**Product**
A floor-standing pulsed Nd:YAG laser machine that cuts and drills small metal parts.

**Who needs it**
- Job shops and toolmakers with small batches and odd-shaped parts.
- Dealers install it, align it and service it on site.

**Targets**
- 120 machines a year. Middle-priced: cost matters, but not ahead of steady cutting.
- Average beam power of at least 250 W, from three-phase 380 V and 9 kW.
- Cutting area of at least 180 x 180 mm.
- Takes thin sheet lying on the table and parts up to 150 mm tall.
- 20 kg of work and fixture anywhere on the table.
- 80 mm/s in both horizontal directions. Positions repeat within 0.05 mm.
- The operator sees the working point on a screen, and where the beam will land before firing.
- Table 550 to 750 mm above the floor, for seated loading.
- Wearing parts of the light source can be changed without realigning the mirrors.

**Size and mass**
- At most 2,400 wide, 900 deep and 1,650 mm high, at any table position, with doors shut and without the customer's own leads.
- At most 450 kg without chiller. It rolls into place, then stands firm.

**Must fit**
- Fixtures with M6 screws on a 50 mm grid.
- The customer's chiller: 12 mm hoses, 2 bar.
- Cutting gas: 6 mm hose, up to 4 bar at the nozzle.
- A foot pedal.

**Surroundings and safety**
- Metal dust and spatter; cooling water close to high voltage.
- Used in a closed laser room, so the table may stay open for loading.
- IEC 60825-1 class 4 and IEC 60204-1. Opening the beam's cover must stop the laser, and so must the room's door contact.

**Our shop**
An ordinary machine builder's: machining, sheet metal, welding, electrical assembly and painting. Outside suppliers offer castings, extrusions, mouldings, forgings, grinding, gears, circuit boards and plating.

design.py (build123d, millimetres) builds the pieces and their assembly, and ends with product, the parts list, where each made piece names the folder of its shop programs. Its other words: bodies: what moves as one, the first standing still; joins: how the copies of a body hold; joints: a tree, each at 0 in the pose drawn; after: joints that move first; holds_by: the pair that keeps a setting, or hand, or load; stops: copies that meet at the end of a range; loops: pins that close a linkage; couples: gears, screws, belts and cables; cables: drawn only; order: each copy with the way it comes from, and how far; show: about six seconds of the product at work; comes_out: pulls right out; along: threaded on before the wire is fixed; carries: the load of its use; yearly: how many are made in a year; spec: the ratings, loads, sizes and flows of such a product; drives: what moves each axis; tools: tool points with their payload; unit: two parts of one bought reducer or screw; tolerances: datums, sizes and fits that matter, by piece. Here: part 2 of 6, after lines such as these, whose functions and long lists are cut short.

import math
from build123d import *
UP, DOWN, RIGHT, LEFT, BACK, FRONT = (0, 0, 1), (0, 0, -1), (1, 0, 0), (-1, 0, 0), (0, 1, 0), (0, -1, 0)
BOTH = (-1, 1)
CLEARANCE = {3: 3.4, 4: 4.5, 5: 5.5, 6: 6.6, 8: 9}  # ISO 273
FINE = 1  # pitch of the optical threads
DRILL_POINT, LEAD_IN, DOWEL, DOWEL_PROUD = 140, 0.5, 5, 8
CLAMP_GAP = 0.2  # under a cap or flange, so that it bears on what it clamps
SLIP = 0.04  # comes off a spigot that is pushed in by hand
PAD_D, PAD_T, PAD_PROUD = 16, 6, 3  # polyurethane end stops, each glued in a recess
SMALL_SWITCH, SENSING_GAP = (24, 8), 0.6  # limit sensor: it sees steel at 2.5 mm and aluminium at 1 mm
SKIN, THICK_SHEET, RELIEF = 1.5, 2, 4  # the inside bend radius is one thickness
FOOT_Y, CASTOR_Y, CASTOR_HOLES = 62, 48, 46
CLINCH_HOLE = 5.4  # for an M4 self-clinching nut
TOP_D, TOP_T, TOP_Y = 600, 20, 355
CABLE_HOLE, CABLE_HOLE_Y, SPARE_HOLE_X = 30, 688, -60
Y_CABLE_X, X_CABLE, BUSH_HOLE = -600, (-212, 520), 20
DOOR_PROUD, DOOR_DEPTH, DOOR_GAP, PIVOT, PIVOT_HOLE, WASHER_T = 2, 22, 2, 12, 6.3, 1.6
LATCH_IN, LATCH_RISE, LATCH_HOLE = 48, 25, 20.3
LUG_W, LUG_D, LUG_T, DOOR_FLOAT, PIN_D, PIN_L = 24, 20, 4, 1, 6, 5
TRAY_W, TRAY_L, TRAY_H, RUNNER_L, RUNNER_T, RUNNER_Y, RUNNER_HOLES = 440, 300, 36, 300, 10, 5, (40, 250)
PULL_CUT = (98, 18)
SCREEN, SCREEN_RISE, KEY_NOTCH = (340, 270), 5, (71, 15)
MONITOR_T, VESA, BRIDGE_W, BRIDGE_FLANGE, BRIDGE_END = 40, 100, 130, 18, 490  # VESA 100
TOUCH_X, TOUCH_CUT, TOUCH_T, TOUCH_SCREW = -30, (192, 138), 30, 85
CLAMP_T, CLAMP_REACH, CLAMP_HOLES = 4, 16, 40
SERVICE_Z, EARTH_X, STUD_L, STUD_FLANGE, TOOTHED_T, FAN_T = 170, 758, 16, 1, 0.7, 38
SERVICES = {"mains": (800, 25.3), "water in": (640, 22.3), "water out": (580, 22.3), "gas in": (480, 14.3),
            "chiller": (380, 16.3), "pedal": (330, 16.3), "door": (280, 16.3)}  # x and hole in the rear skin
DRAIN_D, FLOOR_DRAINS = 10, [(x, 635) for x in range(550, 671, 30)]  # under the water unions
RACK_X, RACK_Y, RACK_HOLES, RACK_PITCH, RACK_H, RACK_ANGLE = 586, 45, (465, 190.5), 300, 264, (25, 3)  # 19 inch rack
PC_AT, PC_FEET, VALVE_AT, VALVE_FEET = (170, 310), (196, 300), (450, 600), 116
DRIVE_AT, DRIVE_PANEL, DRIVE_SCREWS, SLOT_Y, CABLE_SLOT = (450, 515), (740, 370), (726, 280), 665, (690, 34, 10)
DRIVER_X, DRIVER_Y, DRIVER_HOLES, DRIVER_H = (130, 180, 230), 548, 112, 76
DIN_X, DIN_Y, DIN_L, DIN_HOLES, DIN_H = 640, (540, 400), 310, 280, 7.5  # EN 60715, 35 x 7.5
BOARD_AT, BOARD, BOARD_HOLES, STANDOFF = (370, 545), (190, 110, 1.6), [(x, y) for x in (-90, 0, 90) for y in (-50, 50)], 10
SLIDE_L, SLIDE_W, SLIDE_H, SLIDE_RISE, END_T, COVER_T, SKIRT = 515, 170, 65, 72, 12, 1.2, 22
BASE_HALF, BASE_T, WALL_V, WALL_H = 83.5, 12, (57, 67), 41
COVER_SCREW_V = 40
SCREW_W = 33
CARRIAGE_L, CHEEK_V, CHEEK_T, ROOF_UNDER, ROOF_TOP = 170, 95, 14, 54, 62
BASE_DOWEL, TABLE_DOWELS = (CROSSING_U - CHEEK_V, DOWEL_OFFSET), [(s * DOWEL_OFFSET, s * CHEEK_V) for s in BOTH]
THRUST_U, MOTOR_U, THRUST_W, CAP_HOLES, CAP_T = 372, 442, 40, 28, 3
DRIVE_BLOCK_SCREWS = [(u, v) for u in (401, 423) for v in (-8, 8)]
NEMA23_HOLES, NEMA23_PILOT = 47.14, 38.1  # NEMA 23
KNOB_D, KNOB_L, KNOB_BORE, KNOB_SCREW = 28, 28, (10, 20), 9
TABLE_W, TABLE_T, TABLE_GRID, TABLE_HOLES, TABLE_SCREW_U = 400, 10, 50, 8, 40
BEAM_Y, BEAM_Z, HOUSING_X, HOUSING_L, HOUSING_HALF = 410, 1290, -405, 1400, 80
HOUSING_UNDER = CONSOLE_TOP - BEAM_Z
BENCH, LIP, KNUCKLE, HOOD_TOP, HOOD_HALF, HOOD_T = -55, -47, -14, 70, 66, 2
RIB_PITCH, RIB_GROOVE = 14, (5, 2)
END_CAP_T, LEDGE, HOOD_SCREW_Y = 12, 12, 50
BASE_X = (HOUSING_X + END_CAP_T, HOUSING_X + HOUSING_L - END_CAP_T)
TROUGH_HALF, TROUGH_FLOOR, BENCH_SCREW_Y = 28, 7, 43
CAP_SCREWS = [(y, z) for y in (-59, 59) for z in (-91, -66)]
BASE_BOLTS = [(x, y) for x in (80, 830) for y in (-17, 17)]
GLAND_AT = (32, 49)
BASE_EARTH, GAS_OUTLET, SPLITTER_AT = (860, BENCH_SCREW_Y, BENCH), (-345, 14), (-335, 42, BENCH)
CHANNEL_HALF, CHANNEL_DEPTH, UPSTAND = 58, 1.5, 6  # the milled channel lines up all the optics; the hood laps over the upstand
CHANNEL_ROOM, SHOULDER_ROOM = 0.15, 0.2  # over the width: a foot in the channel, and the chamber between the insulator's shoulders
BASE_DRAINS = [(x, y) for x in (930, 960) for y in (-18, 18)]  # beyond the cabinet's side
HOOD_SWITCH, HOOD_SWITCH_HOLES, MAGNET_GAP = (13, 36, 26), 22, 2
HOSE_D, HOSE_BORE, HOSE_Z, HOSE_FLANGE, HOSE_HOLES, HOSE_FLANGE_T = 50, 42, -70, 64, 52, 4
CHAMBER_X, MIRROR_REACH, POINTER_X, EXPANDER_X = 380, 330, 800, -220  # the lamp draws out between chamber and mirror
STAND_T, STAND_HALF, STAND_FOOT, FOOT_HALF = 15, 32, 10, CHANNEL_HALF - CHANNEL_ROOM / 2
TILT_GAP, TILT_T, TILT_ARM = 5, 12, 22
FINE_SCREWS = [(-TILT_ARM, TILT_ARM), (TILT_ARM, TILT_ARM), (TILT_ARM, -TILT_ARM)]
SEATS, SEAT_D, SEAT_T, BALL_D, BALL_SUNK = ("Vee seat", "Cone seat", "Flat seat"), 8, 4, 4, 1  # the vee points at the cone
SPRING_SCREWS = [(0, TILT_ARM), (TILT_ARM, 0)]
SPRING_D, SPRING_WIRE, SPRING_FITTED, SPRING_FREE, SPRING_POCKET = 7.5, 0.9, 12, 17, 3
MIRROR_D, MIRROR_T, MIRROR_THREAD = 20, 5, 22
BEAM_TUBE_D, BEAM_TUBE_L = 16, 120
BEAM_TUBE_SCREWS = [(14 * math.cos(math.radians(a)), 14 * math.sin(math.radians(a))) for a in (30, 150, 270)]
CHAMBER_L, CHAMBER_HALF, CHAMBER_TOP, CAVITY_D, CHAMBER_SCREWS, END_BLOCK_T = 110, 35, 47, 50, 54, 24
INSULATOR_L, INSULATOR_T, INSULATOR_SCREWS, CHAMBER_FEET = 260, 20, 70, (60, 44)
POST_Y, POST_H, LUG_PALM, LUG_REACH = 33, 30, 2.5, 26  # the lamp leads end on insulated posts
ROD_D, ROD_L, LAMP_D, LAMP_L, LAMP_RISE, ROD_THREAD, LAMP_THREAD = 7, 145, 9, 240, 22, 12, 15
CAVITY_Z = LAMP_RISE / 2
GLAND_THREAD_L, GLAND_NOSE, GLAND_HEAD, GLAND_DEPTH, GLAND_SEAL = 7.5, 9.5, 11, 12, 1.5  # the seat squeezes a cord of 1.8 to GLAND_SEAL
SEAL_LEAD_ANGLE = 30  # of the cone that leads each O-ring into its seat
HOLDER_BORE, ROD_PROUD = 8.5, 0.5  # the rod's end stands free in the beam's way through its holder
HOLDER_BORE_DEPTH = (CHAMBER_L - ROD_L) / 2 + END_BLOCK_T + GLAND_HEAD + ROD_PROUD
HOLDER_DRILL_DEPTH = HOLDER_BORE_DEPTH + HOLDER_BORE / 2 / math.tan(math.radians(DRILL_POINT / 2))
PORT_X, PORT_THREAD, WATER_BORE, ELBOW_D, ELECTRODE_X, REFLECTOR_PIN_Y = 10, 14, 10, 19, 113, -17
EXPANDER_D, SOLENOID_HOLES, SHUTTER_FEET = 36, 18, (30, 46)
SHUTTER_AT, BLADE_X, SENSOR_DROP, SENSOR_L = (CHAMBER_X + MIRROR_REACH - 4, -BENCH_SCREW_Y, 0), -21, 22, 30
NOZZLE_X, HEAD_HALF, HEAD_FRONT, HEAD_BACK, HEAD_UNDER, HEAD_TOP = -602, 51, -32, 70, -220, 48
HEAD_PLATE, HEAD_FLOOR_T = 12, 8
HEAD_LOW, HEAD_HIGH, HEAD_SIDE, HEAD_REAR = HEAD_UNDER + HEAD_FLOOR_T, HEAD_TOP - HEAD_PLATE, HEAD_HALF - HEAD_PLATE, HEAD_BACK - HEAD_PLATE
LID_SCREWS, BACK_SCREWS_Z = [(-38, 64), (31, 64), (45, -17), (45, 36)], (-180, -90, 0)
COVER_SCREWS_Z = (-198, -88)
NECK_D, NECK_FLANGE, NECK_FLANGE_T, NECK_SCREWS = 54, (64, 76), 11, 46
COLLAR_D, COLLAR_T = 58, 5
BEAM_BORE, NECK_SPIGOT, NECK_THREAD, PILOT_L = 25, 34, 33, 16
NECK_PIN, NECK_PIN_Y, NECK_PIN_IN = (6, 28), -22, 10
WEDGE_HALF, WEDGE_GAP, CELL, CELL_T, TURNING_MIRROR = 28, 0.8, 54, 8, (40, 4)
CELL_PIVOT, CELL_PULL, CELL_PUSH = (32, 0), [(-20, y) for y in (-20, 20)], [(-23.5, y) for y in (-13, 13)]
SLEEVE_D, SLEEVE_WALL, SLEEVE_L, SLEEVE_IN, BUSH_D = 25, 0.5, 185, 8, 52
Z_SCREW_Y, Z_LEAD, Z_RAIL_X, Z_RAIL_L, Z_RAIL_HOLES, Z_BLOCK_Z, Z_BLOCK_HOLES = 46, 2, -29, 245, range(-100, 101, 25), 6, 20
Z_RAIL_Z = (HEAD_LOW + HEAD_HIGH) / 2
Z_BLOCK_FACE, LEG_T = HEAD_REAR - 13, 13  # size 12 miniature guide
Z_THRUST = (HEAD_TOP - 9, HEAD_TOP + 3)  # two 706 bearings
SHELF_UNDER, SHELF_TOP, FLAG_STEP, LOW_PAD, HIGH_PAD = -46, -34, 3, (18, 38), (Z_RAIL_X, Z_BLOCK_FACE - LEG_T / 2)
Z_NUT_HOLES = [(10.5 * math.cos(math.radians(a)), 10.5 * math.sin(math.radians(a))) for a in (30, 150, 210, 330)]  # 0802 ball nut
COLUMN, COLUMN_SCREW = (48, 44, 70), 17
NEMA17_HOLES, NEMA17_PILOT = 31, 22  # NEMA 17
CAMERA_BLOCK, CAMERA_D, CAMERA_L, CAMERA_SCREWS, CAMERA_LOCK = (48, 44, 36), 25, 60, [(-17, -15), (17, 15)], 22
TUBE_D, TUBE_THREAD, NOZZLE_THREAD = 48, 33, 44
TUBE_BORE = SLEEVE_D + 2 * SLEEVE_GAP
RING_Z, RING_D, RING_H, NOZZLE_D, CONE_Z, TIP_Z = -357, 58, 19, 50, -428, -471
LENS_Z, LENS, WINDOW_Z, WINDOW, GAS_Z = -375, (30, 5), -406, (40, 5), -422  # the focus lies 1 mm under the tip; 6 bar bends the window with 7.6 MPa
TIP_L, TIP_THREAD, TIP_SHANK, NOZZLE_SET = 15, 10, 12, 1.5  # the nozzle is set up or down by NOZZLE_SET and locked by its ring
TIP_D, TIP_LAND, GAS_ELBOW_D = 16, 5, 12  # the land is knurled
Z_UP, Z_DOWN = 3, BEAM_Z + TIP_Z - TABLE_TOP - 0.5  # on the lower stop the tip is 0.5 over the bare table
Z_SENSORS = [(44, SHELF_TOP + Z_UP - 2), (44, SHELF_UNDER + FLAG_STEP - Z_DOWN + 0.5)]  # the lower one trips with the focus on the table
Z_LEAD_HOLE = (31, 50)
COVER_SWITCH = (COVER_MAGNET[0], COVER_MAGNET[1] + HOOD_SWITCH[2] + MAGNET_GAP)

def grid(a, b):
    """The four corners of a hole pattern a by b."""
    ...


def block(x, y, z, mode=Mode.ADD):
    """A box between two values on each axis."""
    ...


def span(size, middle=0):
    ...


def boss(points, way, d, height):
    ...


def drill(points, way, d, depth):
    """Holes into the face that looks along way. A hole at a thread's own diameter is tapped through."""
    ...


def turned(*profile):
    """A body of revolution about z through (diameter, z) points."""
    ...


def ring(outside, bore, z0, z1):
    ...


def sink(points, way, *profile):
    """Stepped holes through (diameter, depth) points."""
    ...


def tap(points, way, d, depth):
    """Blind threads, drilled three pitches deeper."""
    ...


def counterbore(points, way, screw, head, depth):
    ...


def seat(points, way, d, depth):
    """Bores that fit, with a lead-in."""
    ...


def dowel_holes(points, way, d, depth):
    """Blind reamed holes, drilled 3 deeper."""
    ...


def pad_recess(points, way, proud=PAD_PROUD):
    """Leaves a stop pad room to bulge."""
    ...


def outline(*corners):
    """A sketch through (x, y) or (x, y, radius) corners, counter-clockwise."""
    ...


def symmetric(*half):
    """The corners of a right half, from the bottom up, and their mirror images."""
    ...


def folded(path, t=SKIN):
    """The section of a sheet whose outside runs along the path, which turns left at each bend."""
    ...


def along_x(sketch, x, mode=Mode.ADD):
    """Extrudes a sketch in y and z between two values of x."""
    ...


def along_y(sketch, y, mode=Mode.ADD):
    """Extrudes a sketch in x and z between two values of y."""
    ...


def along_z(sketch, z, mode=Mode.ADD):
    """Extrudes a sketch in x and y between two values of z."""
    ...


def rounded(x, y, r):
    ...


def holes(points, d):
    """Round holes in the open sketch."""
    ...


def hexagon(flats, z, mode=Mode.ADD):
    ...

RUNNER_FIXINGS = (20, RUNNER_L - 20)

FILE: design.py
def make_drive_block():
    """Holds the pair of thrust bearings and the motor in line."""
    face, flange, half = THRUST_U + CLAMP_GAP, MOTOR_U - 10, THRUST_W / 2
    with BuildPart() as part:
        along_z(outline((face, -half), (flange, -half, 6), (flange, -29), (MOTOR_U, -29), (MOTOR_U, 29), (flange, 29), (flange, half, 6), (face, half)),
                (BASE_T, SCREW_W + 19))
        block((flange, MOTOR_U), span(58), span(57, SCREW_W))
        along_z(rounded((THRUST_U + 20, flange), span(30), 5), (BASE_T + 7, SLIDE_H), Mode.SUBTRACT)
        drill([(u, v, BASE_T) for u, v in DRIVE_BLOCK_SCREWS], DOWN, 5, 7)
        seat([(face, 0, SCREW_W)], LEFT, 28, 16 - CLAMP_GAP)  # two 7001 bearings, clamped by the cap
        drill([(THRUST_U, 0, SCREW_W)], LEFT, 22, 24)
        tap([(face, v, SCREW_W + w) for v, w in grid(CAP_HOLES, CAP_HOLES)], LEFT, 3, 7)
        seat([(MOTOR_U, 0, SCREW_W)], RIGHT, NEMA23_PILOT, 2)
        drill([(MOTOR_U, 0, SCREW_W)], RIGHT, 26, 16)
        tap([(MOTOR_U, v, SCREW_W + w) for v, w in grid(NEMA23_HOLES, NEMA23_HOLES)], RIGHT, 4, 6.2)
    return part.part


def make_bearing_cap():
    with BuildPart() as part:
        with BuildSketch():
            RectangleRounded(38, 38, 3)
            holes([(0, 0)], 22)
            holes(grid(CAP_HOLES, CAP_HOLES), CLEARANCE[3])
        extrude(amount=CAP_T)
    return part.part


COVER_SCREWS = [(u, s * COVER_SCREW_V, SLIDE_H) for u in (END_T / 2, SLIDE_L - END_T / 2) for s in BOTH]


def make_slide_cover():
    with BuildPart() as part:
        along_x(folded(symmetric((SLIDE_W / 2, SLIDE_H - SKIRT), (SLIDE_W / 2, SLIDE_H)), COVER_T), (0, SLIDE_L))
        drill(COVER_SCREWS, UP, CLEARANCE[3], COVER_T)
    return part.part


def make_hand_knob():
    d, depth = KNOB_BORE
    with BuildPart() as part:
        add(turned((d + 1, 0), (KNOB_D - 2, 0), (KNOB_D, 1), (KNOB_D, KNOB_L - 1.5), (KNOB_D - 3, KNOB_L), (0, KNOB_L),
                   (0, depth + 3.5), (d - 0.5, depth + 1.8), (d - 0.5, depth), (d, depth), (d, LEAD_IN)))
        drill([(KNOB_D / 2, 0, KNOB_SCREW)], RIGHT, 4, KNOB_D / 2)
    return part.part


def make_work_plate():
    with BuildPart() as part:
        with BuildSketch():
            RectangleRounded(TABLE_W, TABLE_W, 2)
            with GridLocations(TABLE_GRID, TABLE_GRID, TABLE_HOLES, TABLE_HOLES):
                Circle(3, mode=Mode.SUBTRACT)  # M6
            holes(TABLE_DOWELS, DOWEL + 0.02)
        extrude(amount=TABLE_T)
        sink([(u, v, TABLE_T) for u, v in grid(2 * TABLE_SCREW_U, 2 * CHEEK_V)], UP, (13.6, 0), (6.6, 3.5), (6.6, TABLE_T), (0, TABLE_T))  # ISO 10642 M6
    return part.part


# Optical housing


def optical_section():
    """Outline and hollows of the ribbed profile; leads and hoses lie in the trough between its two benches."""
    (high, deep), y, ribs = RIB_GROOVE, HOUSING_HALF, []
    for k in (1, 2, 3):
        low, top = span(high, HOUSING_UNDER + k * RIB_PITCH)
        ribs += [(y, low), (y - deep, low), (y - deep, top), (y, top)]
    rim = symmetric((y, HOUSING_UNDER), *ribs, (y, LIP), (y - 2.5, LIP), (y - 2.5, LIP + UPSTAND), (y - 6, LIP + UPSTAND), (y - 6, BENCH + CHANNEL_DEPTH),
                    (TROUGH_HALF, BENCH + CHANNEL_DEPTH), (TROUGH_HALF, HOUSING_UNDER + TROUGH_FLOOR))
    low, top = HOUSING_UNDER + TROUGH_FLOOR, BENCH - 8
    return rim, [[(a, low), (b, low), (b, top), (a, top)] for a, b in ((-73, -64), (-54, -34), (34, 54), (64, 73))]


STAND_X = [CHAMBER_X + s * (MIRROR_REACH + STAND_T / 2) for s in BOTH] + [POINTER_X + STAND_T / 2, EXPANDER_X + STAND_T / 2]
SHUTTER_SCREWS = [(SHUTTER_AT[0] - x, SHUTTER_AT[1]) for x in SHUTTER_FEET]


def optical_profile():
    rim, hollows = optical_section()
    with BuildPart() as part:
        along_x(outline(*rim), BASE_X)
        for hollow in hollows:
            along_x(outline(*hollow), BASE_X, Mode.SUBTRACT)
    return part.part


def make_optical_base():
    stations = [(x, s * BENCH_SCREW_Y) for x in [*STAND_X, *span(INSULATOR_SCREWS, CHAMBER_X)] for s in BOTH] + SHUTTER_SCREWS
    with BuildPart() as part:
        add(optical_profile())
        block(BASE_X, span(2 * CHANNEL_HALF), (BENCH, LIP), Mode.SUBTRACT)
        drill([(x, y, BENCH) for x, y in stations], UP, 5, 8)
        drill([BASE_EARTH], UP, 6, 8)
        for points, d in ((BASE_BOLTS, CLEARANCE[8]), (BASE_DRAINS, DRAIN_D), ([GAS_OUTLET], SERVICES["gas in"][1])):
            drill([(x, y, HOUSING_UNDER) for x, y in points], DOWN, d, TROUGH_FLOOR)
        tap([(BASE_X[0], y, z) for y, z in CAP_SCREWS], LEFT, 5, 12)
        tap([(BASE_X[1], y, z) for y, z in CAP_SCREWS], RIGHT, 5, 12)
    return part.part


HOOD_SCREWS = [(x, s * HOOD_SCREW_Y, HOOD_TOP) for x in (BASE_X[0] + LEDGE / 2, BASE_X[1] - LEDGE / 2) for s in BOTH]


def make_hood():
    with BuildPart() as part:
        along_x(folded(symmetric((HOUSING_HALF, LIP + 0.5), (HOUSING_HALF, KNUCKLE), (HOOD_HALF, HOOD_TOP)), HOOD_T), (BASE_X[0] + 0.5, BASE_X[1] - 0.5))
        drill(HOOD_SCREWS, UP, CLEARANCE[4], HOOD_T)
    return part.part


def end_cap():
    """The plate, and the ledge that the hood lies on."""
    along_x(outline(*symmetric((HOUSING_HALF + 2, HOUSING_UNDER, 2), (HOUSING_HALF + 2, KNUCKLE), (HOOD_HALF + 2, HOOD_TOP + 3, 6))), (0, END_CAP_T))
    ledge = symmetric((HOUSING_HALF - 2.5, LIP + UPSTAND + 1, 2), (HOUSING_HALF - 2.5, KNUCKLE), (HOOD_HALF - 2.5, HOOD_TOP - HOOD_T, 3))
    along_x(outline(*ledge), (END_CAP_T, END_CAP_T + LEDGE))
    counterbore([(0, y, z) for y, z in CAP_SCREWS], LEFT, 5, 5, END_CAP_T)
    tap([(END_CAP_T + LEDGE / 2, s * HOOD_SCREW_Y, HOOD_TOP - HOOD_T) for s in BOTH], UP, 4, 8)


def make_front_cap():
    with BuildPart() as part:
        end_cap()
        seat([(0, 0, 0)], LEFT, NECK_SPIGOT, END_CAP_T + LEDGE)
        seat([(0, NECK_PIN_Y, 0)], LEFT, NECK_PIN[0] + 0.02, END_CAP_T + LEDGE)
        drill([(0, *GLAND_AT)], LEFT, 12, END_CAP_T + LEDGE)  # M12 x 1.5
    return part.part


MAGNET_Z = HOOD_TOP - HOOD_T - HOOD_SWITCH[2] / 2
HOOD_SWITCH_Z = MAGNET_Z - HOOD_SWITCH[2] - MAGNET_GAP


def make_rear_cap():
    with BuildPart() as part:
        end_cap()
        drill([(0, 0, HOSE_Z)], LEFT, HOSE_BORE, END_CAP_T)
        drill([(0, y, HOSE_Z + z) for y, z in grid(HOSE_HOLES, HOSE_HOLES)], LEFT, 4, END_CAP_T)
        tap([(END_CAP_T + LEDGE, y, HOOD_SWITCH_Z) for y in span(HOOD_SWITCH_HOLES)], RIGHT, 4, 9)
    return part.part


def stand():
    """An upright whose foot bridges the trough and fits the channel."""
    top = BENCH + STAND_FOOT
    along_x(outline(*symmetric((FOOT_HALF, BENCH), (FOOT_HALF, top), (STAND_HALF, top, 5), (STAND_HALF, STAND_HALF, 4))), (0, STAND_T))
    drill([(STAND_T / 2, s * BENCH_SCREW_Y, BENCH) for s in BOTH], DOWN, CLEARANCE[5], STAND_FOOT)


def make_optic_stand():
    with BuildPart() as part:
        stand()
        seat([(0, 0, 0)], LEFT, BEAM_TUBE_D, STAND_T)
        tap([(0, y, z) for y, z in BEAM_TUBE_SCREWS], LEFT, 3, 8)
        drill([(0, y, z) for y, z in SPRING_SCREWS], LEFT, 4, STAND_T)
        drill([(STAND_T, y, z) for y, z in FINE_SCREWS], RIGHT, SEAT_D + 0.1, SEAT_T)
    return part.part


def make_expander_stand():
    with BuildPart() as part:
        stand()
        seat([(0, 0, 0)], LEFT, EXPANDER_D, STAND_T)
        drill([(STAND_T / 2, 0, STAND_HALF)], UP, 5, STAND_HALF)
    return part.part


def make_tilt_plate():
    with BuildPart() as part:
        along_x(rounded(span(2 * STAND_HALF), span(2 * STAND_HALF), 4), (0, TILT_T))
        core, pocket = MIRROR_THREAD - FINE, MIRROR_D + 0.2
        sink([(TILT_T, 0, 0)], RIGHT, (MIRROR_THREAD, 0), (MIRROR_THREAD, 6.5), (core, 6.5), (core, 8.5), (pocket, 8.5), (pocket, 10), (16, 10), (16, TILT_T), (0, TILT_T))
        drill([(0, y, z) for y, z in FINE_SCREWS], LEFT, 6, TILT_T)  # M6 x 0.5
        drill([(0, y, z) for y, z in SPRING_SCREWS], LEFT, CLEARANCE[4], TILT_T)
        drill([(TILT_T, y, z) for y, z in SPRING_SCREWS], RIGHT, SPRING_D + 0.5, SPRING_POCKET)
    return part.part


def press_ring(thread, bore, height):
    """Screwed onto an optic by two pin holes."""
    with BuildPart() as part:
        add(turned((bore, 0), (thread - 1.4, 0), (thread, 0.7), (thread, height - 0.7), (thread - 1.4, height), (bore, height)))
        drill([(s * (thread + bore - 1.5) / 4, 0, height) for s in BOTH], UP, 1.5, height)
    return part.part


def make_mirror_ring():
    return press_ring(MIRROR_THREAD, 13, 6)


def make_pointer_sleeve():
    d = MIRROR_THREAD
    return turned((12.1, -5.5), (d - 1.4, -5.5), (d, -4.8), (d, -2), (d - 1.6, -2), (d - 1.6, 0), (26, 0), (26, 11.5), (25, 12), (13.1, 12), (12.1, 11.5))


def make_beam_tube():
    d = BEAM_TUBE_D
    with BuildPart() as part:
        add(turned((11, -3), (d - 1, -3), (d - 0.04, -2.5), (d - 0.04, 0), (36, 0), (36, 4), (d, 4), (d, BEAM_TUBE_L - 1), (d - 1, BEAM_TUBE_L), (11, BEAM_TUBE_L)))
        drill([(y, z, 4) for y, z in BEAM_TUBE_SCREWS], UP, CLEARANCE[3], 4)
    return part.part


CHAMBER_UNDER = BENCH + INSULATOR_T
BLOCK_BOLTS = [(y, CAVITY_Z + z) for y, z in grid(CHAMBER_SCREWS, CHAMBER_SCREWS)]
BLOCK_DOWELS = [(y, CHAMBER_UNDER + 8) for y in span(50)]  # reamed through end block and body together, then opened by 0.02 in the block


def make_insulating_plate():
    """Fits the base's channel, and its two shoulders hold chamber and end blocks on the line of the beam."""
    with BuildPart() as part:
        along_z(rounded(span(INSULATOR_L), span(2 * FOOT_HALF), 4), (BENCH, CHAMBER_UNDER))
        for s in BOTH:
            block(span(CHAMBER_L + 2 * END_BLOCK_T), (s * (CHAMBER_HALF + SHOULDER_ROOM / 2), s * FOOT_HALF), (CHAMBER_UNDER, CHAMBER_UNDER + 3))
        counterbore([(x, y, CHAMBER_UNDER + 3) for x, y in grid(INSULATOR_SCREWS, 2 * BENCH_SCREW_Y)], UP, 5, 13, INSULATOR_T + 3)
        counterbore([(x, y, BENCH) for x, y in grid(*CHAMBER_FEET)], DOWN, 5, 10, INSULATOR_T)
        tap([(s * ELECTRODE_X, s * POST_Y, CHAMBER_UNDER) for s in BOTH], UP, 6, 12)
    return part.part


def make_chamber_body():
    with BuildPart() as part:
        block(span(CHAMBER_L), span(2 * CHAMBER_HALF), (CHAMBER_UNDER, CHAMBER_TOP))
        drill([(CHAMBER_L / 2, 0, CAVITY_Z)], RIGHT, CAVITY_D, CHAMBER_L)
        for s in BOTH:
            drill([(s * CHAMBER_L / 2, 0, CAVITY_Z)], (s, 0, 0), 57, 1.6)  # O-ring 53 x 2
            tap([(s * CHAMBER_L / 2, y, z) for y, z in BLOCK_BOLTS], (s, 0, 0), 5, 13)
            dowel_holes([(s * CHAMBER_L / 2, y, z) for y, z in BLOCK_DOWELS], (s, 0, 0), DOWEL, DOWEL_PROUD + 1)
        tap([(x, y, CHAMBER_UNDER) for x, y in grid(*CHAMBER_FEET)], DOWN, 5, 12)
    return part.part


def make_end_block():
    """Water comes in at the side and spreads to both flow tubes and the reflector; rod and lamp pass through glands."""
    taper = 2 * math.tan(math.radians(SEAL_LEAD_ANGLE))
    with BuildPart() as part:
        block((0, END_BLOCK_T), span(2 * CHAMBER_HALF), (CHAMBER_UNDER, CHAMBER_TOP))
        along_x(rounded(span(14), (-ROD_D / 2 - 2, LAMP_RISE + 11), 5), (0, 10), Mode.SUBTRACT)
        along_x(rounded(span(22), span(12, CAVITY_Z), 5), (0, 10), Mode.SUBTRACT)
        for z, thread, d in ((0, ROD_THREAD, ROD_D), (LAMP_RISE, LAMP_THREAD, LAMP_D)):  # both mouths of each bore lead the glass in
            core, step, groove = thread - FINE, GLAND_NOSE + 0.2, d + 2 * GLAND_SEAL
            sink([(END_BLOCK_T, 0, z)], RIGHT, (thread, 0), (thread, GLAND_THREAD_L), (core, GLAND_THREAD_L), (core, step), (groove, step),
                 (groove, GLAND_DEPTH), (d + 0.4, GLAND_DEPTH), (d + 0.4, 13), (d + 2.4, 14), (0, 14))
            mouth = groove + taper * LEAD_IN  # one cone leads the ring into its seat and the glass into its bore
            sink([(END_BLOCK_T - step, 0, z)], RIGHT, (mouth, 0), (0, mouth / taper))
        sink([(PORT_X, CHAMBER_HALF, CAVITY_Z)], BACK, (PORT_THREAD, 0), (PORT_THREAD, 12.5), (PORT_THREAD - 1.5, 12.5), (PORT_THREAD - 1.5, 17),
             (WATER_BORE, 17), (WATER_BORE, CHAMBER_HALF - 5), (0, CHAMBER_HALF - 5))  # M14 x 1.5
        sink([(0, REFLECTOR_PIN_Y, CAVITY_Z)], LEFT, (3 + 2 * LEAD_IN, 0), (3, LEAD_IN), (3, 5), (2.8, 5), (2.8, 7.5), (0, 8))
        drill([(0, y, z) for y, z in BLOCK_BOLTS], LEFT, CLEARANCE[5], END_BLOCK_T)
        seat([(0, y, z) for y, z in BLOCK_DOWELS], LEFT, DOWEL + 0.02, END_BLOCK_T)
    return part.part


def gland_screw(thread, bore):
    """With its head seated, its nose keeps the O-ring round rod or lamp in its seat."""
    nose, tip, head = thread - 1.4, -GLAND_NOSE, thread + 4
    return turned((bore, tip), (nose, tip), (nose, -6), (thread, -5.3), (thread, -2), (nose - 0.2, -2), (nose - 0.2, 0), (head, 0),
                  (head, GLAND_HEAD - 0.5), (head - 1, GLAND_HEAD), (bore, GLAND_HEAD))


def make_rod_holder():
    """Only its nose guides the rod. From there the bore is wider, so that the beam passes clear and a swab reaches the rod's face."""
    with BuildPart() as part:
        add(gland_screw(ROD_THREAD, ROD_D + 0.2))
        sink([(0, 0, GLAND_HEAD)], UP, (HOLDER_BORE + 2 * LEAD_IN, 0), (HOLDER_BORE, LEAD_IN), (HOLDER_BORE, HOLDER_BORE_DEPTH), (0, HOLDER_DRILL_DEPTH))
    return part.part


def make_lamp_gland():
    return gland_screw(LAMP_THREAD, LAMP_D + 0.2)


def make_electrode_clamp():
    with BuildPart() as part:
        block(span(12), (-6, 14), (-6, 9))
        drill([(6, 0, 0)], RIGHT, 5.1, 12)
        drill([(0, 0, 9)], UP, 4, 9)
        sink([(0, 14, 0)], BACK, (5.8, 0), (5.8, 8), (0, 9.1))  # a soft braid of 16 mm2 is soldered in
    return part.part


def make_shutter_bracket():
    with BuildPart() as part:
        along_y(folded([(-THICK_SHEET, 16), (-THICK_SHEET, BENCH), (SHUTTER_FEET[1] + 8, BENCH)], THICK_SHEET), span(28))
        drill([(x, 0, BENCH) for x in SHUTTER_FEET], DOWN, CLEARANCE[5], THICK_SHEET)
        drill([(0, 0, 0)], RIGHT, 7, THICK_SHEET)
        drill([(0, 0, -SENSOR_DROP)], RIGHT, 8.4, THICK_SHEET)
        drill([(0, 0, z) for z in span(SOLENOID_HOLES)], RIGHT, CLEARANCE[3], THICK_SHEET)
    return part.part


def make_shutter_blade():
    """Hides the rear mirror from the rod, so that no beam builds up and none has to be absorbed. The sensor sees its tail while it is shut."""
    with BuildPart() as part:
        with BuildSketch():
            SlotCenterPoint((-BENCH_SCREW_Y / 2, 0), (0, 0), 10)
            SlotCenterPoint((0, -SENSOR_DROP / 2), (0, 0), 10)
            with Locations((-BENCH_SCREW_Y, 0)):
                Circle(11)
            holes([(0, 0)], 4.2)
            with Locations((2.1, 0)):
                Rectangle(1, 4)  # the flat on the solenoid's shaft
        extrude(amount=SKIN)
    return part.part


# Head


NECK_L = HOUSING_X - NOZZLE_X - HEAD_HALF
NECK_END = NECK_L + END_CAP_T + LEDGE


def make_neck():
    """A spigot and a dowel at each end keep the head plumb; at the head they pass on into the mirror block."""
    spigot, relief = NECK_SPIGOT - SLIP, NECK_THREAD - 1.6
    with BuildPart() as part:
        add(turned((BEAM_BORE, -PILOT_L), (spigot - 1, -PILOT_L), (spigot, LEAD_IN - PILOT_L), (spigot, 0), (COLLAR_D, 0), (COLLAR_D, COLLAR_T), (NECK_D, COLLAR_T),
                   (NECK_D, NECK_L), (spigot, NECK_L), (spigot, NECK_END - 3), (relief, NECK_END - 3), (relief, NECK_END), (NECK_THREAD, NECK_END),
                   (NECK_THREAD, NECK_END + 11), (NECK_THREAD - 2, NECK_END + 12), (BEAM_BORE, NECK_END + 12)))
        d, depth = NECK_PIN[0], NECK_PIN_IN + 2
        for z, way in ((0, DOWN), (NECK_L, UP)):  # dowel holes
            sink([(0, NECK_PIN_Y, z)], way, (d + 2 * LEAD_IN, 0), (d, LEAD_IN), (d, depth), (0, depth + d / 2 / math.tan(math.radians(DRILL_POINT / 2))))
    return part.part


def make_neck_flange():
    """Clamps the neck's collar to the head."""
    with BuildPart() as part:
        along_x(rounded(span(NECK_FLANGE[0]), span(NECK_FLANGE[1]), 2), (CLAMP_GAP, NECK_FLANGE_T))
        drill([(0, 0, 0)], LEFT, COLLAR_D + 0.4, COLLAR_T)
        drill([(0, 0, 0)], LEFT, NECK_D + 0.4, NECK_FLANGE_T)
        drill([(0, y, z) for y, z in grid(NECK_SCREWS, NECK_SCREWS)], LEFT, CLEARANCE[4], NECK_FLANGE_T)
    return part.part


def ring_nut(d, thread, height):
    return turned((thread, 0), (d - 2, 0), (d, 1), (d, height - 1), (d - 2, height), (thread, height))


def make_neck_nut():
    with BuildPart() as part:
        add(ring_nut(50, NECK_THREAD, 10))
        drill([(x, 0, 10) for x in span(42)], UP, 4, 10)  # for a face spanner
    return part.part


def make_head_side():
    with BuildPart() as part:
        block((HEAD_SIDE, HEAD_HALF), (HEAD_FRONT + SKIN, HEAD_BACK), (HEAD_LOW, HEAD_HIGH))
        seat([(HEAD_HALF, 0, 0)], RIGHT, NECK_SPIGOT, HEAD_PLATE)
        seat([(HEAD_HALF, NECK_PIN_Y, 0)], RIGHT, NECK_PIN[0] + 0.02, HEAD_PLATE)
        drill([(HEAD_HALF, y, z) for y, z in grid(NECK_SCREWS, NECK_SCREWS)], RIGHT, CLEARANCE[4], HEAD_PLATE)
        counterbore([(HEAD_HALF, HEAD_REAR + HEAD_PLATE / 2, z) for z in BACK_SCREWS_Z], RIGHT, 4, 4.5, HEAD_PLATE)
        for z, way in ((HEAD_LOW, DOWN), (HEAD_HIGH, UP)):
            tap([(x, y, z) for x, y in LID_SCREWS[2:]], way, 4, 10)
        tap([(HEAD_SIDE + HEAD_PLATE / 2, HEAD_FRONT + SKIN, z) for z in COVER_SCREWS_Z], FRONT, 3, 6)
        tap([(HEAD_SIDE, y, z) for y, z in Z_SENSORS], LEFT, 3, 6)
    return part.part


def make_head_back():
    with BuildPart() as part:
        block((SKIN - HEAD_HALF, HEAD_SIDE), (HEAD_REAR, HEAD_BACK), (HEAD_LOW, HEAD_HIGH))
        tap([(Z_RAIL_X, HEAD_REAR, Z_RAIL_Z + z) for z in Z_RAIL_HOLES], FRONT, 3, 7.5)
        tap([(HEAD_SIDE, HEAD_REAR + HEAD_PLATE / 2, z) for z in BACK_SCREWS_Z], RIGHT, 4, 10)
        for z, way in ((HEAD_LOW, DOWN), (HEAD_HIGH, UP)):
            tap([(x, y, z) for x, y in LID_SCREWS[:2]], way, 4, 10)
        tap([(SKIN - HEAD_HALF, HEAD_REAR + HEAD_PLATE / 2, z) for z in COVER_SCREWS_Z], LEFT, 3, 6)
    return part.part


def head_lid(z, inset, corner):
    along_z(outline((inset - HEAD_HALF, HEAD_FRONT + inset, corner), (HEAD_HALF, HEAD_FRONT + inset), (HEAD_HALF, HEAD_BACK), (inset - HEAD_HALF, HEAD_BACK)), z)

def make_head_top():
    with BuildPart() as part:
        head_lid((HEAD_HIGH, HEAD_TOP), SKIN, 2)
        counterbore([(x, y, HEAD_TOP) for x, y in LID_SCREWS], UP, 4, 4.5, HEAD_PLATE)
        counterbore([(0, Z_SCREW_Y + s * COLUMN_SCREW, HEAD_HIGH) for s in BOTH], DOWN, 4, 4.5, HEAD_PLATE)
        seat([(0, Z_SCREW_Y, HEAD_TOP)], UP, 17, HEAD_TOP - Z_THRUST[0])  # two 706 bearings
        drill([(0, Z_SCREW_Y, HEAD_TOP)], UP, 14, HEAD_PLATE)
        drill([(0, 0, HEAD_TOP)], UP, 23, HEAD_PLATE)  # the camera's sight, and a driver's way to the mirror cell's pivot screw
        pad_recess([(*HIGH_PAD, HEAD_HIGH)], DOWN)
        tap([(x, COVER_SWITCH[1], HEAD_HIGH) for x in span(HOOD_SWITCH_HOLES, COVER_SWITCH[0])], DOWN, 4, 8)
        drill([(*Z_LEAD_HOLE, HEAD_TOP)], UP, 7, HEAD_PLATE)
        drill([(x, y, HEAD_TOP) for x, y in CAMERA_SCREWS], UP, 4, HEAD_PLATE)
    return part.part


def make_head_floor():
    """Its edge shows under the cover."""
    with BuildPart() as part:
        head_lid((HEAD_UNDER, HEAD_LOW), 0, 2 * SKIN)
        counterbore([(x, y, HEAD_UNDER) for x, y in LID_SCREWS], DOWN, 4, 4.2, HEAD_FLOOR_T)
        drill([(0, 0, HEAD_LOW)], UP, BUSH_D, HEAD_FLOOR_T)
        pad_recess([(*LOW_PAD, HEAD_LOW)], UP, SHELF_UNDER - Z_DOWN - HEAD_LOW)
        sink([(0, Z_SCREW_Y, HEAD_LOW)], UP, (12, 0), (11, LEAD_IN), (11, 6), (8.5, 6), (8.5, HEAD_FLOOR_T), (0, HEAD_FLOOR_T))  # 685 bearing, floating
    return part.part


def make_guide_bush():
    """Wipes the lens tube, and backs it up against a knock on the nozzle."""
    bore, d, low = TUBE_D + 0.2, BUSH_D + 0.08, -HEAD_FLOOR_T
    return turned((bore + 1, low), (d - 1, low), (d, low + LEAD_IN), (d, 0), (BUSH_D + 4, 0), (BUSH_D + 4, 1), (bore, 1), (bore, low + LEAD_IN))


def make_head_cover():
    with BuildPart() as part:
        along_z(folded([(-HEAD_HALF, HEAD_BACK), (-HEAD_HALF, HEAD_FRONT), (HEAD_HALF, HEAD_FRONT)]), (HEAD_LOW + 0.3, HEAD_TOP))
        drill([(HEAD_SIDE + HEAD_PLATE / 2, HEAD_FRONT, z) for z in COVER_SCREWS_Z], FRONT, CLEARANCE[3], SKIN)
        drill([(-HEAD_HALF, HEAD_REAR + HEAD_PLATE / 2, z) for z in COVER_SCREWS_Z], LEFT, CLEARANCE[3], SKIN)
    return part.part


SLANT = Rot(0, -45, 0)  # the turning mirror's face, with z out of its back


def make_mirror_block():
    drop, toe = WEDGE_GAP * math.sqrt(2), -24
    with BuildPart() as part:
        along_y(outline((toe, -WEDGE_HALF), (HEAD_SIDE, -WEDGE_HALF), (HEAD_SIDE, WEDGE_HALF), (WEDGE_HALF + drop, WEDGE_HALF), (toe, toe - drop)), span(2 * WEDGE_HALF))
        drill([(HEAD_SIDE, 0, 0)], RIGHT, BEAM_BORE, HEAD_SIDE - toe)
        drill([(0, 0, -WEDGE_HALF)], DOWN, BEAM_BORE - 1, 2 * WEDGE_HALF)
        drill([(0, 0, -WEDGE_HALF)], DOWN, SLEEVE_D + 0.1, SLEEVE_IN)
        seat([(HEAD_SIDE, 0, 0)], RIGHT, NECK_SPIGOT, PILOT_L - HEAD_PLATE + 0.5)
        dowel_holes([(HEAD_SIDE, NECK_PIN_Y, 0)], RIGHT, NECK_PIN[0] + 0.02, 7)
        tap([(HEAD_SIDE, y, z) for y, z in grid(NECK_SCREWS, NECK_SCREWS)], RIGHT, 4, 8.2)
        tap([(SLANT * Pos(x, y, -WEDGE_GAP)).position for x, y in (CELL_PIVOT, *CELL_PULL)], Plane(SLANT).z_dir, 3, 8)
    return part.part


def make_mirror_cell():
    """Rocks on a washer under its upper screw. Two pairs of push and pull screws at its open lower edge aim it and lock it."""
    with BuildPart() as part:
        along_z(rounded((-CELL / 2, CELL_PIVOT[0] + 5), span(CELL), 4), (0, CELL_T))
        drill([(0, 0, 0)], DOWN, TURNING_MIRROR[0] + 0.2, TURNING_MIRROR[1])
        drill([(0, 0, 0)], DOWN, 46.5, WEDGE_GAP)  # O-ring 42 x 2
        drill([(0, 0, 0)], DOWN, 32, CELL_T)
        drill([(x, y, 0) for x, y in (CELL_PIVOT, *CELL_PULL)], DOWN, CLEARANCE[3], CELL_T)
        drill([(x, y, 0) for x, y in CELL_PUSH], DOWN, 3, CELL_T)
    return part.part


def make_beam_sleeve():
    """Hangs from the mirror block into the lens tube, and shuts the beam's way off from screw and rail over the whole stroke."""
    return ring(SLEEVE_D, SLEEVE_D - 2 * SLEEVE_WALL, -SLEEVE_L, 0)


Z_BLOCK_SCREWS = [(Z_RAIL_X + x, Z_BLOCK_FACE - LEG_T, Z_BLOCK_Z + z) for x, z in grid(Z_BLOCK_HOLES, Z_BLOCK_HOLES)]


def make_lens_carriage():
    (left, right), nose, t = span(29, Z_RAIL_X), TUBE_D / 2, SHELF_TOP - SHELF_UNDER
    flag = HEAD_SIDE - SMALL_SWITCH[1] - SENSING_GAP
    with BuildPart() as part:
        along_z(outline((-nose, -nose, 12), (flag, -nose, 12), (flag, HEAD_REAR - 2), (right + 1, HEAD_REAR - 2), (right + 1, Z_BLOCK_FACE, 8.5),
                        (left, Z_BLOCK_FACE), (left, 20)), (SHELF_UNDER, SHELF_TOP))
        block((left, right), (Z_BLOCK_FACE - LEG_T, Z_BLOCK_FACE), (SHELF_UNDER, HEAD_HIGH - PAD_PROUD - Z_UP))
        block((flag - 4, flag), (-nose, HEAD_REAR), (SHELF_UNDER, SHELF_UNDER + FLAG_STEP), Mode.SUBTRACT)  # its edge trips the lower sensor
        drill([(0, 0, SHELF_TOP)], UP, TUBE_THREAD, t)
        drill([(0, Z_SCREW_Y, SHELF_TOP)], UP, 14.5, t)  # room to set the nut on the screw's line
        drill([(x, Z_SCREW_Y + y, SHELF_TOP) for x, y in Z_NUT_HOLES], UP, 3, t)
        drill([(0, Z_SCREW_Y - COLUMN_SCREW, SHELF_TOP)], UP, 9, t)  # lets a driver reach the column's screw
        drill(Z_BLOCK_SCREWS, FRONT, CLEARANCE[3], LEG_T)
    return part.part


def make_motor_column():
    """Centred by the upper thrust bearing, it clamps the pair's outer rings."""
    w, d, h = COLUMN
    with BuildPart() as part:
        along_z(rounded(span(w), span(d), 2), (CLAMP_GAP, h))
        seat([(0, 0, h)], UP, NEMA17_PILOT + 0.1, h - 8)
        seat([(0, 0, CLAMP_GAP)], DOWN, 17, Z_THRUST[1] - HEAD_TOP - CLAMP_GAP)
        drill([(0, 0, 0)], DOWN, 14, 8)
        counterbore([(x, y, 0) for x, y in grid(NEMA17_HOLES, NEMA17_HOLES)], DOWN, 3, h - 26, h)
        tap([(0, s * COLUMN_SCREW, CLAMP_GAP) for s in BOTH], DOWN, 4, 10)
        drill([(0, d / 2, 36)], BACK, 9, d / 2)  # for the coupling's key
    return part.part


def make_camera_block():
    w, d, h = CAMERA_BLOCK
    with BuildPart() as part:
        along_z(rounded(span(w), span(d), 2), (0, h))
        seat([(0, 0, h)], UP, CAMERA_D, h)
        counterbore([(x, y, h) for x, y in CAMERA_SCREWS], UP, 4, 14, h)
        drill([(w / 2, 0, CAMERA_LOCK)], RIGHT, 4, w / 2)
    return part.part


def make_lens_tube():
    end, lens_top, top, low, ring_thread = RING_Z - RING_H - 12, LENS_Z + LENS[1], TUBE_THREAD, NOZZLE_THREAD, LENS[0] + 2
    shoulder = RING_Z + NOZZLE_SET
    return turned((TUBE_BORE, SHELF_TOP), (top - 1.4, SHELF_TOP), (top, SHELF_TOP - 0.7), (top, SHELF_UNDER + 2), (top - 1.6, SHELF_UNDER + 2), (top - 1.6, SHELF_UNDER),
                  (TUBE_D, SHELF_UNDER), (TUBE_D, RING_Z + 22), (NOZZLE_D + 2, RING_Z + 18), (NOZZLE_D + 2, shoulder), (low - 1.6, shoulder), (low - 1.6, shoulder - 2),
                  (low, shoulder - 2), (low, end + 0.7), (low - 1.4, end), (ring_thread, end), (ring_thread, LENS_Z - 1), (ring_thread + 0.4, LENS_Z - 1),
                  (ring_thread + 0.4, LENS_Z + 2), (LENS[0] + 0.1, LENS_Z + 2), (LENS[0] + 0.1, lens_top), (TUBE_BORE, lens_top))


def make_lens_ring():
    return press_ring(LENS[0] + 2, 25, 6)


def make_lock_ring():
    return ring_nut(RING_D, NOZZLE_THREAD, RING_H)


def make_nozzle_body():
    top, end, d, rim = RING_Z - RING_H, TIP_Z + TIP_L, NOZZLE_THREAD, WINDOW_Z + WINDOW[1] - 0.5
    with BuildPart() as part:
        add(turned((d, top), (NOZZLE_D, top), (NOZZLE_D, CONE_Z), (TIP_D + 2, end), (TIP_THREAD, end), (TIP_THREAD, end + TIP_SHANK), (20, end + TIP_SHANK),
                   (20, CONE_Z - 2), (30, CONE_Z - 2), (30, WINDOW_Z - 1.6),
                   (38.2, WINDOW_Z - 1.6), (38.2, WINDOW_Z), (WINDOW[0] + 0.4, WINDOW_Z), (WINDOW[0] + 0.4, rim), (d + 0.4, rim), (d + 0.4, rim + 3), (d, rim + 3)))
        drill([(-NOZZLE_D / 2, 0, GAS_Z)], LEFT, 5, NOZZLE_D / 2)
    return part.part


def make_window_ring():
    return press_ring(NOZZLE_THREAD, 32, 8)


def make_nozzle_tip():
    """Its three bores clear the cone of the beam, which is 21 across at the lens."""
    top, d, core = TIP_L + TIP_SHANK, TIP_THREAD, TIP_THREAD - 1.4
    return turned((1.5, 0), (3, 0), (TIP_D, TIP_L - TIP_LAND), (TIP_D, TIP_L), (core, TIP_L), (core, TIP_L + 2), (d, TIP_L + 2), (d, top - 0.7), (core, top),
                  (6.5, top), (6.5, 7.6), (3, 7), (3, 1.8), (1.5, 1.5))


# Standard parts


def shank(d, length):
    """Profile from a screw's tip to its head."""
    tip = min(0.12 * d, 0.6)
    return (0, -length), (d - 2 * tip, -length), (d, tip - length)


def make_cap_screw(d, length):
    head, key = {3: (5.5, 2.5), 4: (7, 3), 5: (8.5, 4), 6: (10, 5), 8: (13, 6)}[d]
    with BuildPart() as part:
        add(turned(*shank(d, length), (d, 0), (head, 0), (head, 0.9 * d), (head - 0.18 * d, d), (0, d)))
        hexagon(key, (0.45 * d, d), Mode.SUBTRACT)
    return part.part


def make_button_screw(d, length):
    head, key = {3: (5.7, 2), 4: (7.6, 2.5), 6: (10.5, 4), 8: (14, 5)}[d]
    with BuildPart() as part:
        add(turned(*shank(d, length), (d, 0), (head, 0), (head, 0.08 * d), (0.9 * head, 0.22 * d), (0.8 * d, 0.55 * d), (0, 0.55 * d)))
        hexagon(key, (0.2 * d, d), Mode.SUBTRACT)
    return part.part


def make_sunk_screw(d, length):
    with BuildPart() as part:
        add(turned(*shank(d, length), (d, -0.62 * d), (2.24 * d, 0), (0, 0)))
        hexagon(4, (-0.44 * d, 0), Mode.SUBTRACT)
    return part.part


def make_hex_screw(d, length):
    with BuildPart() as part:
        add(turned(*shank(d, length), (d, 0), (0, 0)))
        hexagon(1.75 * d, (0, 0.7 * d))
    return part.part


def make_set_screw(d, length):
    with BuildPart() as part:
        add(turned(*shank(d, length), (d, 0), (0, 0)))
        hexagon(d / 2, (-0.39 * length, 0), Mode.SUBTRACT)
    return part.part


def nut(d, flats, height):
    with BuildPart() as part:
        hexagon(flats, (0, height))
        drill([(0, 0, 0)], DOWN, d, height)
    return part.part


def make_tie_nut():
    return nut(8, 13, 6.8)


def make_locking_nut():
    with BuildPart() as part:
        add(nut(4, 7, 3.2))
        add(turned((4, 3.2), (6.6, 3.2), (6.6, 4.5), (5.6, 5), (4, 5)))
    return part.part


def make_sensor_nut():
    return nut(8, 13, 4)


def make_fine_nut():
    return nut(6, 10, 3)


def make_weld_nut():
    return nut(6, 10, 5)


def make_earth_nut():
    return nut(6, 10, 5.2)


def make_foot_nut():
    return nut(16, 24, 14.8)


def make_latch_nut():
    return nut(20, 30, 10)


def make_panel_nut():
    return nut(16, 19, 3)


def make_bulkhead_nut():
    return nut(22, 27, 4)


def make_gas_union_nut():
    return nut(14, 17, 4)


def make_gland_nut():
    return nut(25, 32, 5)


def make_button_nut():
    return ring(28, 22, 0, 6)


def make_clinch_nut():
    return turned((4, -0.9), (CLINCH_HOLE, -0.9), (CLINCH_HOLE, 0), (7.9, 0), (7.9, 2), (4, 2))


def make_standoff():
    return ring(4.2, 3, 0, STANDOFF)


def make_earth_stud():
    return turned((0, 0), (7.5, 0), (7.5, STUD_FLANGE), (6, STUD_FLANGE), (6, STUD_L - 0.6), (4.8, STUD_L), (0, STUD_L))


def pin(d, length):
    return turned((0, 0), (0.8 * d, 0), (d, 0.1 * d), (d, length - 0.1 * d), (0.8 * d, length), (0, length))


def make_dowel():
    return pin(DOWEL, 2 * DOWEL_PROUD)


def make_long_dowel():
    return pin(DOWEL, TOP_T + DOWEL_PROUD)


def make_neck_dowel():
    return pin(*NECK_PIN)


def make_diamond_pin():
    """Its lower half is ground to p6 for a press fit; the upper is relieved along x, and bears only across."""
    with BuildPart() as part:
        add([make_dowel(), pin(DOWEL + 0.02, DOWEL_PROUD)])
        for angle in (0, 180):
            along_z(Rot(0, 0, angle) * outline((0.6, -2.6), (3, -2.6), (3, 2.6), (0.6, 2.6), (2.1, 0)), (DOWEL_PROUD, 2 * DOWEL_PROUD), Mode.SUBTRACT)
    return part.part


def make_reflector_pin():
    return pin(3, 8)


def make_pivot_screw():
    with BuildPart() as part:
        add(turned(*shank(4, LUG_T), (4, 0), (PIN_D, 0), (PIN_D, PIN_L), (10, PIN_L), (10, 9), (0, 9)))
        hexagon(3, (6.5, 9), Mode.SUBTRACT)
    return part.part


WASHERS = {"Pivot washer": (6.4, 12, WASHER_T), "Frame washer": (8.4, 21, 4), "Toothed washer": (6.4, 11, TOOTHED_T), "Small toothed washer": (4.3, 8, 0.5),
           "Plain washer": (4.3, 9, WEDGE_GAP), "Window gasket": (32, WINDOW[0], 0.5)}


def make_washer(bore, outside, t):
    return ring(outside, bore, 0, t)


def make_grommet():
    return turned((22, -SKIN - 2), (CABLE_HOLE - 1, -SKIN - 2), (CABLE_HOLE + 2, -SKIN), (CABLE_HOLE, -SKIN), (CABLE_HOLE, 0), (36, 0), (36, 2), (22, 2))


def make_cable_bush():
    d = BUSH_HOLE + 0.6
    return turned((7.2, -5), (d - 3, -5), (d, -2), (d, TOP_T), (d + 4, TOP_T), (d + 4, TOP_T + 1.5), (9, TOP_T + 1.5), (7.2, TOP_T - 2))


def make_edge_strip():
    slot = lambda more: rounded(span(CABLE_SLOT[0] + 2 * more), span(CABLE_SLOT[1] + 2 * more), CABLE_SLOT[2] + more)
    with BuildPart() as part:
        along_z(slot(1), (-1.5, 0))
        along_z(slot(0), (0, THICK_SHEET))
        along_z(slot(2), (THICK_SHEET, THICK_SHEET + 1.5))
        along_z(slot(-1.5), (-1.5, THICK_SHEET + 1.5), Mode.SUBTRACT)
    return part.part


def make_o_ring(bore, cord):
    with BuildPart() as part:
        Torus((bore + cord) / 2, cord / 2)
    return part.part


BEARINGS = {"6000": (10, 15.1, 26, 8), "7001": (12, 17.1, 28, 8), "706": (6, 9.7, 17, 6), "685": (5, 6.9, 11, 5)}  # bore, inner ring, outside, width


def make_inner_ring(size):
    bore, land, _, width = BEARINGS[size]
    return ring(land, bore, 0, width)


def make_outer_ring(size):
    _, land, outside, width = BEARINGS[size]
    return turned((land + 0.2, 0), (outside - 0.6, 0), (outside, 0.3), (outside, width - 0.3), (outside - 0.6, width), (land + 0.2, width))


# Bought units: cabinet


def make_foot_pad():
    return turned((0, 0), (80, 0), (82, 3), (82, 12), (74, 18), (34, 24), (16, 24), (16, 12), (0, 12))


def make_foot_stem():
    with BuildPart() as part:
        boss([(0, 0, 12)], UP, 16, 85)
        hexagon(22, (24, 34))
    return part.part


CASTOR_TRAIL, CASTOR_AXLE = 18, -53


def make_castor_fork():
    with BuildPart() as part:
        along_z(rounded(span(60), span(60), 6), (-3, 0))
        drill([(x, y, 0) for x, y in grid(CASTOR_HOLES, CASTOR_HOLES)], UP, CLEARANCE[6], 3)
        boss([(0, 0, -3)], DOWN, 46, 12)
        along_y(outline((-18, -15), (CASTOR_TRAIL - 6, CASTOR_AXLE - 8, 6), (CASTOR_TRAIL + 10, CASTOR_AXLE - 8, 6), (22, -15)), span(30))
        block(span(100), span(24), (-70, -19), Mode.SUBTRACT)
        boss([(CASTOR_TRAIL, -17, CASTOR_AXLE)], BACK, 8, 34)
    return part.part


def make_castor_wheel():
    return turned((8.1, -11), (46, -11), (50, -8), (50, 8), (46, 11), (8.1, 11))


def make_latch_body():
    with BuildPart() as part:
        along_z(rounded(span(28), span(86, -LATCH_RISE), 3), (0, 3))
        boss([(0, 0, 0)], DOWN, 20, 23.5)
        boss([(0, -56, 3)], UP, 13, 2)
        drill([(0, 0, 3)], UP, 10.1, 30)
    return part.part


CAM_DEPTH = DOOR_PROUD + SKIN + LUG_D + 0.5


def make_latch_handle():
    with BuildPart() as part:
        along_z(rounded(span(17), (-46, 10), 4), (3.1, 6))
        boss([(0, 0, 3.1)], DOWN, 10, CAM_DEPTH + 3.1)
        block(span(7), span(7), (-CAM_DEPTH - 3, -CAM_DEPTH))
        drill([(0, 0, -CAM_DEPTH - 3)], DOWN, 5, 12)
    return part.part


def make_latch_cam():
    with BuildPart() as part:
        along_z(rounded((-LATCH_IN - 10, 9), span(16), 7), (-CAM_DEPTH - 3, -CAM_DEPTH))
        block(span(7), span(7), (-40, 0), Mode.SUBTRACT)
    return part.part


def make_drawer_pull():
    with BuildPart() as part:
        along_z(rounded(span(105), span(24), 2), (0, 1.5))
        along_z(rounded(span(PULL_CUT[0] - 0.4), span(PULL_CUT[1] - 0.4), 2), (-11, 0))
        along_z(rounded(span(PULL_CUT[0] - 4), span(PULL_CUT[1] - 4), 2), (-9.5, 1.5), Mode.SUBTRACT)
    return part.part


def make_runner_track():
    with BuildPart() as part:
        block((0, RUNNER_T - 1), (0, RUNNER_L), span(27))
        block((1.2, RUNNER_T - 2.2), (0, RUNNER_L), span(24.6), Mode.SUBTRACT)
        block((1.2, RUNNER_T), (0, RUNNER_L), span(19), Mode.SUBTRACT)
        drill([(0, y, 0) for y in RUNNER_FIXINGS], LEFT, CLEARANCE[4], 1.2)
    return part.part


def make_runner_bar():
    with BuildPart() as part:
        block((4, RUNNER_T - 2.3), (0, RUNNER_L - 10), span(24.4))
        block((4, RUNNER_T), (0, RUNNER_L - 10), span(18))
        drill([(RUNNER_T, y, 0) for y in RUNNER_HOLES], RIGHT, 4, RUNNER_T)
    return part.part


def make_keyboard():
    with BuildPart() as part:
        along_z(rounded(span(380), span(130), 6), (0, 14))
        with Locations((0, 0, 16)), GridLocations(1, 21, 1, 5):
            Box(360, 17, 4)
    return part.part


def make_monitor():
    with BuildPart() as part:
        block(span(376), span(298), (12 - MONITOR_T, -1.5))
        block(span(240), span(180), (-MONITOR_T, -3))
        block(span(SCREEN[0] - 2), span(SCREEN[1] - 2, SCREEN_RISE), (-3, 0), Mode.SUBTRACT)
        drill([(x, y, -MONITOR_T) for x, y in grid(VESA, VESA)], DOWN, 4, 10)
    return part.part


TOUCH_SCREWS = grid(2 * TOUCH_SCREW, CLAMP_HOLES)


def make_touch_panel():
    with BuildPart() as part:
        along_z(rounded(span(204), span(145), 4), (0, 6))
        chamfer(part.edges().group_by(Axis.Z)[-1], 2)
        block(span(TOUCH_CUT[0] - 1.5), span(TOUCH_CUT[1] - 1.5), (-TOUCH_T, 0))
        block(span(180), span(122), (5, 6), Mode.SUBTRACT)
        block(span(158), span(98, 5), (3, 6), Mode.SUBTRACT)
        drill([(x, y, -TOUCH_T) for x, y in TOUCH_SCREWS], DOWN, 4, 10)
    return part.part


def make_touch_screen():
    with BuildPart() as part:
        block(span(158), span(98, 5), (3, 4.5))
    return part.part


SWITCH_NECK = (0, -22), (18, -22), (18, -14), (22, -14), (22, 0)


def make_switch_body():
    """Bezel and threaded neck of a 22 mm control."""
    return turned(*SWITCH_NECK, (30, 0), (30, 7), (27, 10), (22, 10), (22, 4), (0, 4))


def make_contact_block(w, h, depth):
    """Clips onto a control's neck, behind its nut."""
    with BuildPart() as part:
        block(span(w), span(h), (-depth, -14))
        drill([(0, 0, -14)], UP, 18, 8)
    return part.part


def make_main_switch():
    with BuildPart() as part:
        add(turned(*SWITCH_NECK, (0, 0)))
        along_z(rounded(span(64), span(64), 4), (0, 4))
    return part.part


def make_main_handle():
    with BuildPart() as part:
        boss([(0, 0, 4)], UP, 50, 8)
        along_x(rounded(span(50), (8, 32), 4), span(12))
        drill([(6, 14, 21)], RIGHT, 8, 12)  # for a padlock
    return part.part


def make_mushroom_head():
    return turned((0, 4), (21.8, 4), (21.8, 15), (40, 15), (40, 22), (34, 27), (18, 29), (0, 29))


def make_button_cap():
    return turned((0, 4), (21.8, 4), (21.8, 12), (19, 13.5), (0, 13.5))


def make_key_barrel():
    with BuildPart() as part:
        boss([(0, 0, 4)], UP, 21.8, 8)
        along_y(rounded(span(20), (11, 34), 5), span(2))
    return part.part


def rack_case():
    """A 19 inch case of 6 units; its ears lie on y = 0."""
    block(span(440), (0, 500), span(RACK_H))
    block(span(482.6), (-4, 0), span(RACK_H + 2))
    drill([(x, 0, z) for x, z in grid(*RACK_HOLES)], BACK, 7, 4)
    with Locations((0, -4, 0)), Locations(*[(x, 0, z) for x in (-110, 110) for z in range(-90, 91, 20)]):
        Box(170, 6, 8, mode=Mode.SUBTRACT)
    boss([(x, 500, 0) for x in (-190, -160)], BACK, 16, 12)
    boss([(RACK_EARTH[0], 500, RACK_EARTH[1])], BACK, 6, 12)


LAMP_POSTS, RACK_EARTH = {"cathode": 160, "anode": 130}, (195, -100)


def make_pulse_supply():
    with BuildPart() as part:
        rack_case()
        boss([(x, 500, 4) for x in LAMP_POSTS.values()], BACK, 16, 12)
    return part.part


def make_capacitor_bank():
    with BuildPart() as part:
        rack_case()
    return part.part


def make_computer():
    with BuildPart() as part:
        block(span(176), span(400), (0, 360))
        block(span(210), span(340), (0, 2))
        drill([(x, y, 2) for x, y in grid(*PC_FEET)], UP, CLEARANCE[4], 2)
        with Locations(*[(0, -200, z) for z in range(60, 221, 20)]):
            Box(130, 6, 8, mode=Mode.SUBTRACT)
    return part.part


def make_stepper_driver():
    with BuildPart() as part:
        block(span(34), span(118), (0, 3))
        block(span(34), span(100), (0, DRIVER_H - 10))
        block(span(12), span(90), (0, DRIVER_H))
        with Locations(*[(17, y, 36) for y in range(-40, 41, 10)]):
            Box(14, 5, 62, mode=Mode.SUBTRACT)
        drill([(0, y, 3) for y in span(DRIVER_HOLES)], UP, CLEARANCE[4], 3)
    return part.part


def make_din_rail():
    with BuildPart() as part:
        along_x(outline(*symmetric((13.5, 0), (13.5, DIN_H - 1), (17.5, DIN_H - 1), (17.5, DIN_H), (12.5, DIN_H), (12.5, 1))), span(DIN_L))
        drill([(x, 0, 1) for x in span(DIN_HOLES)], UP, CLEARANCE[4], 1)
    return part.part
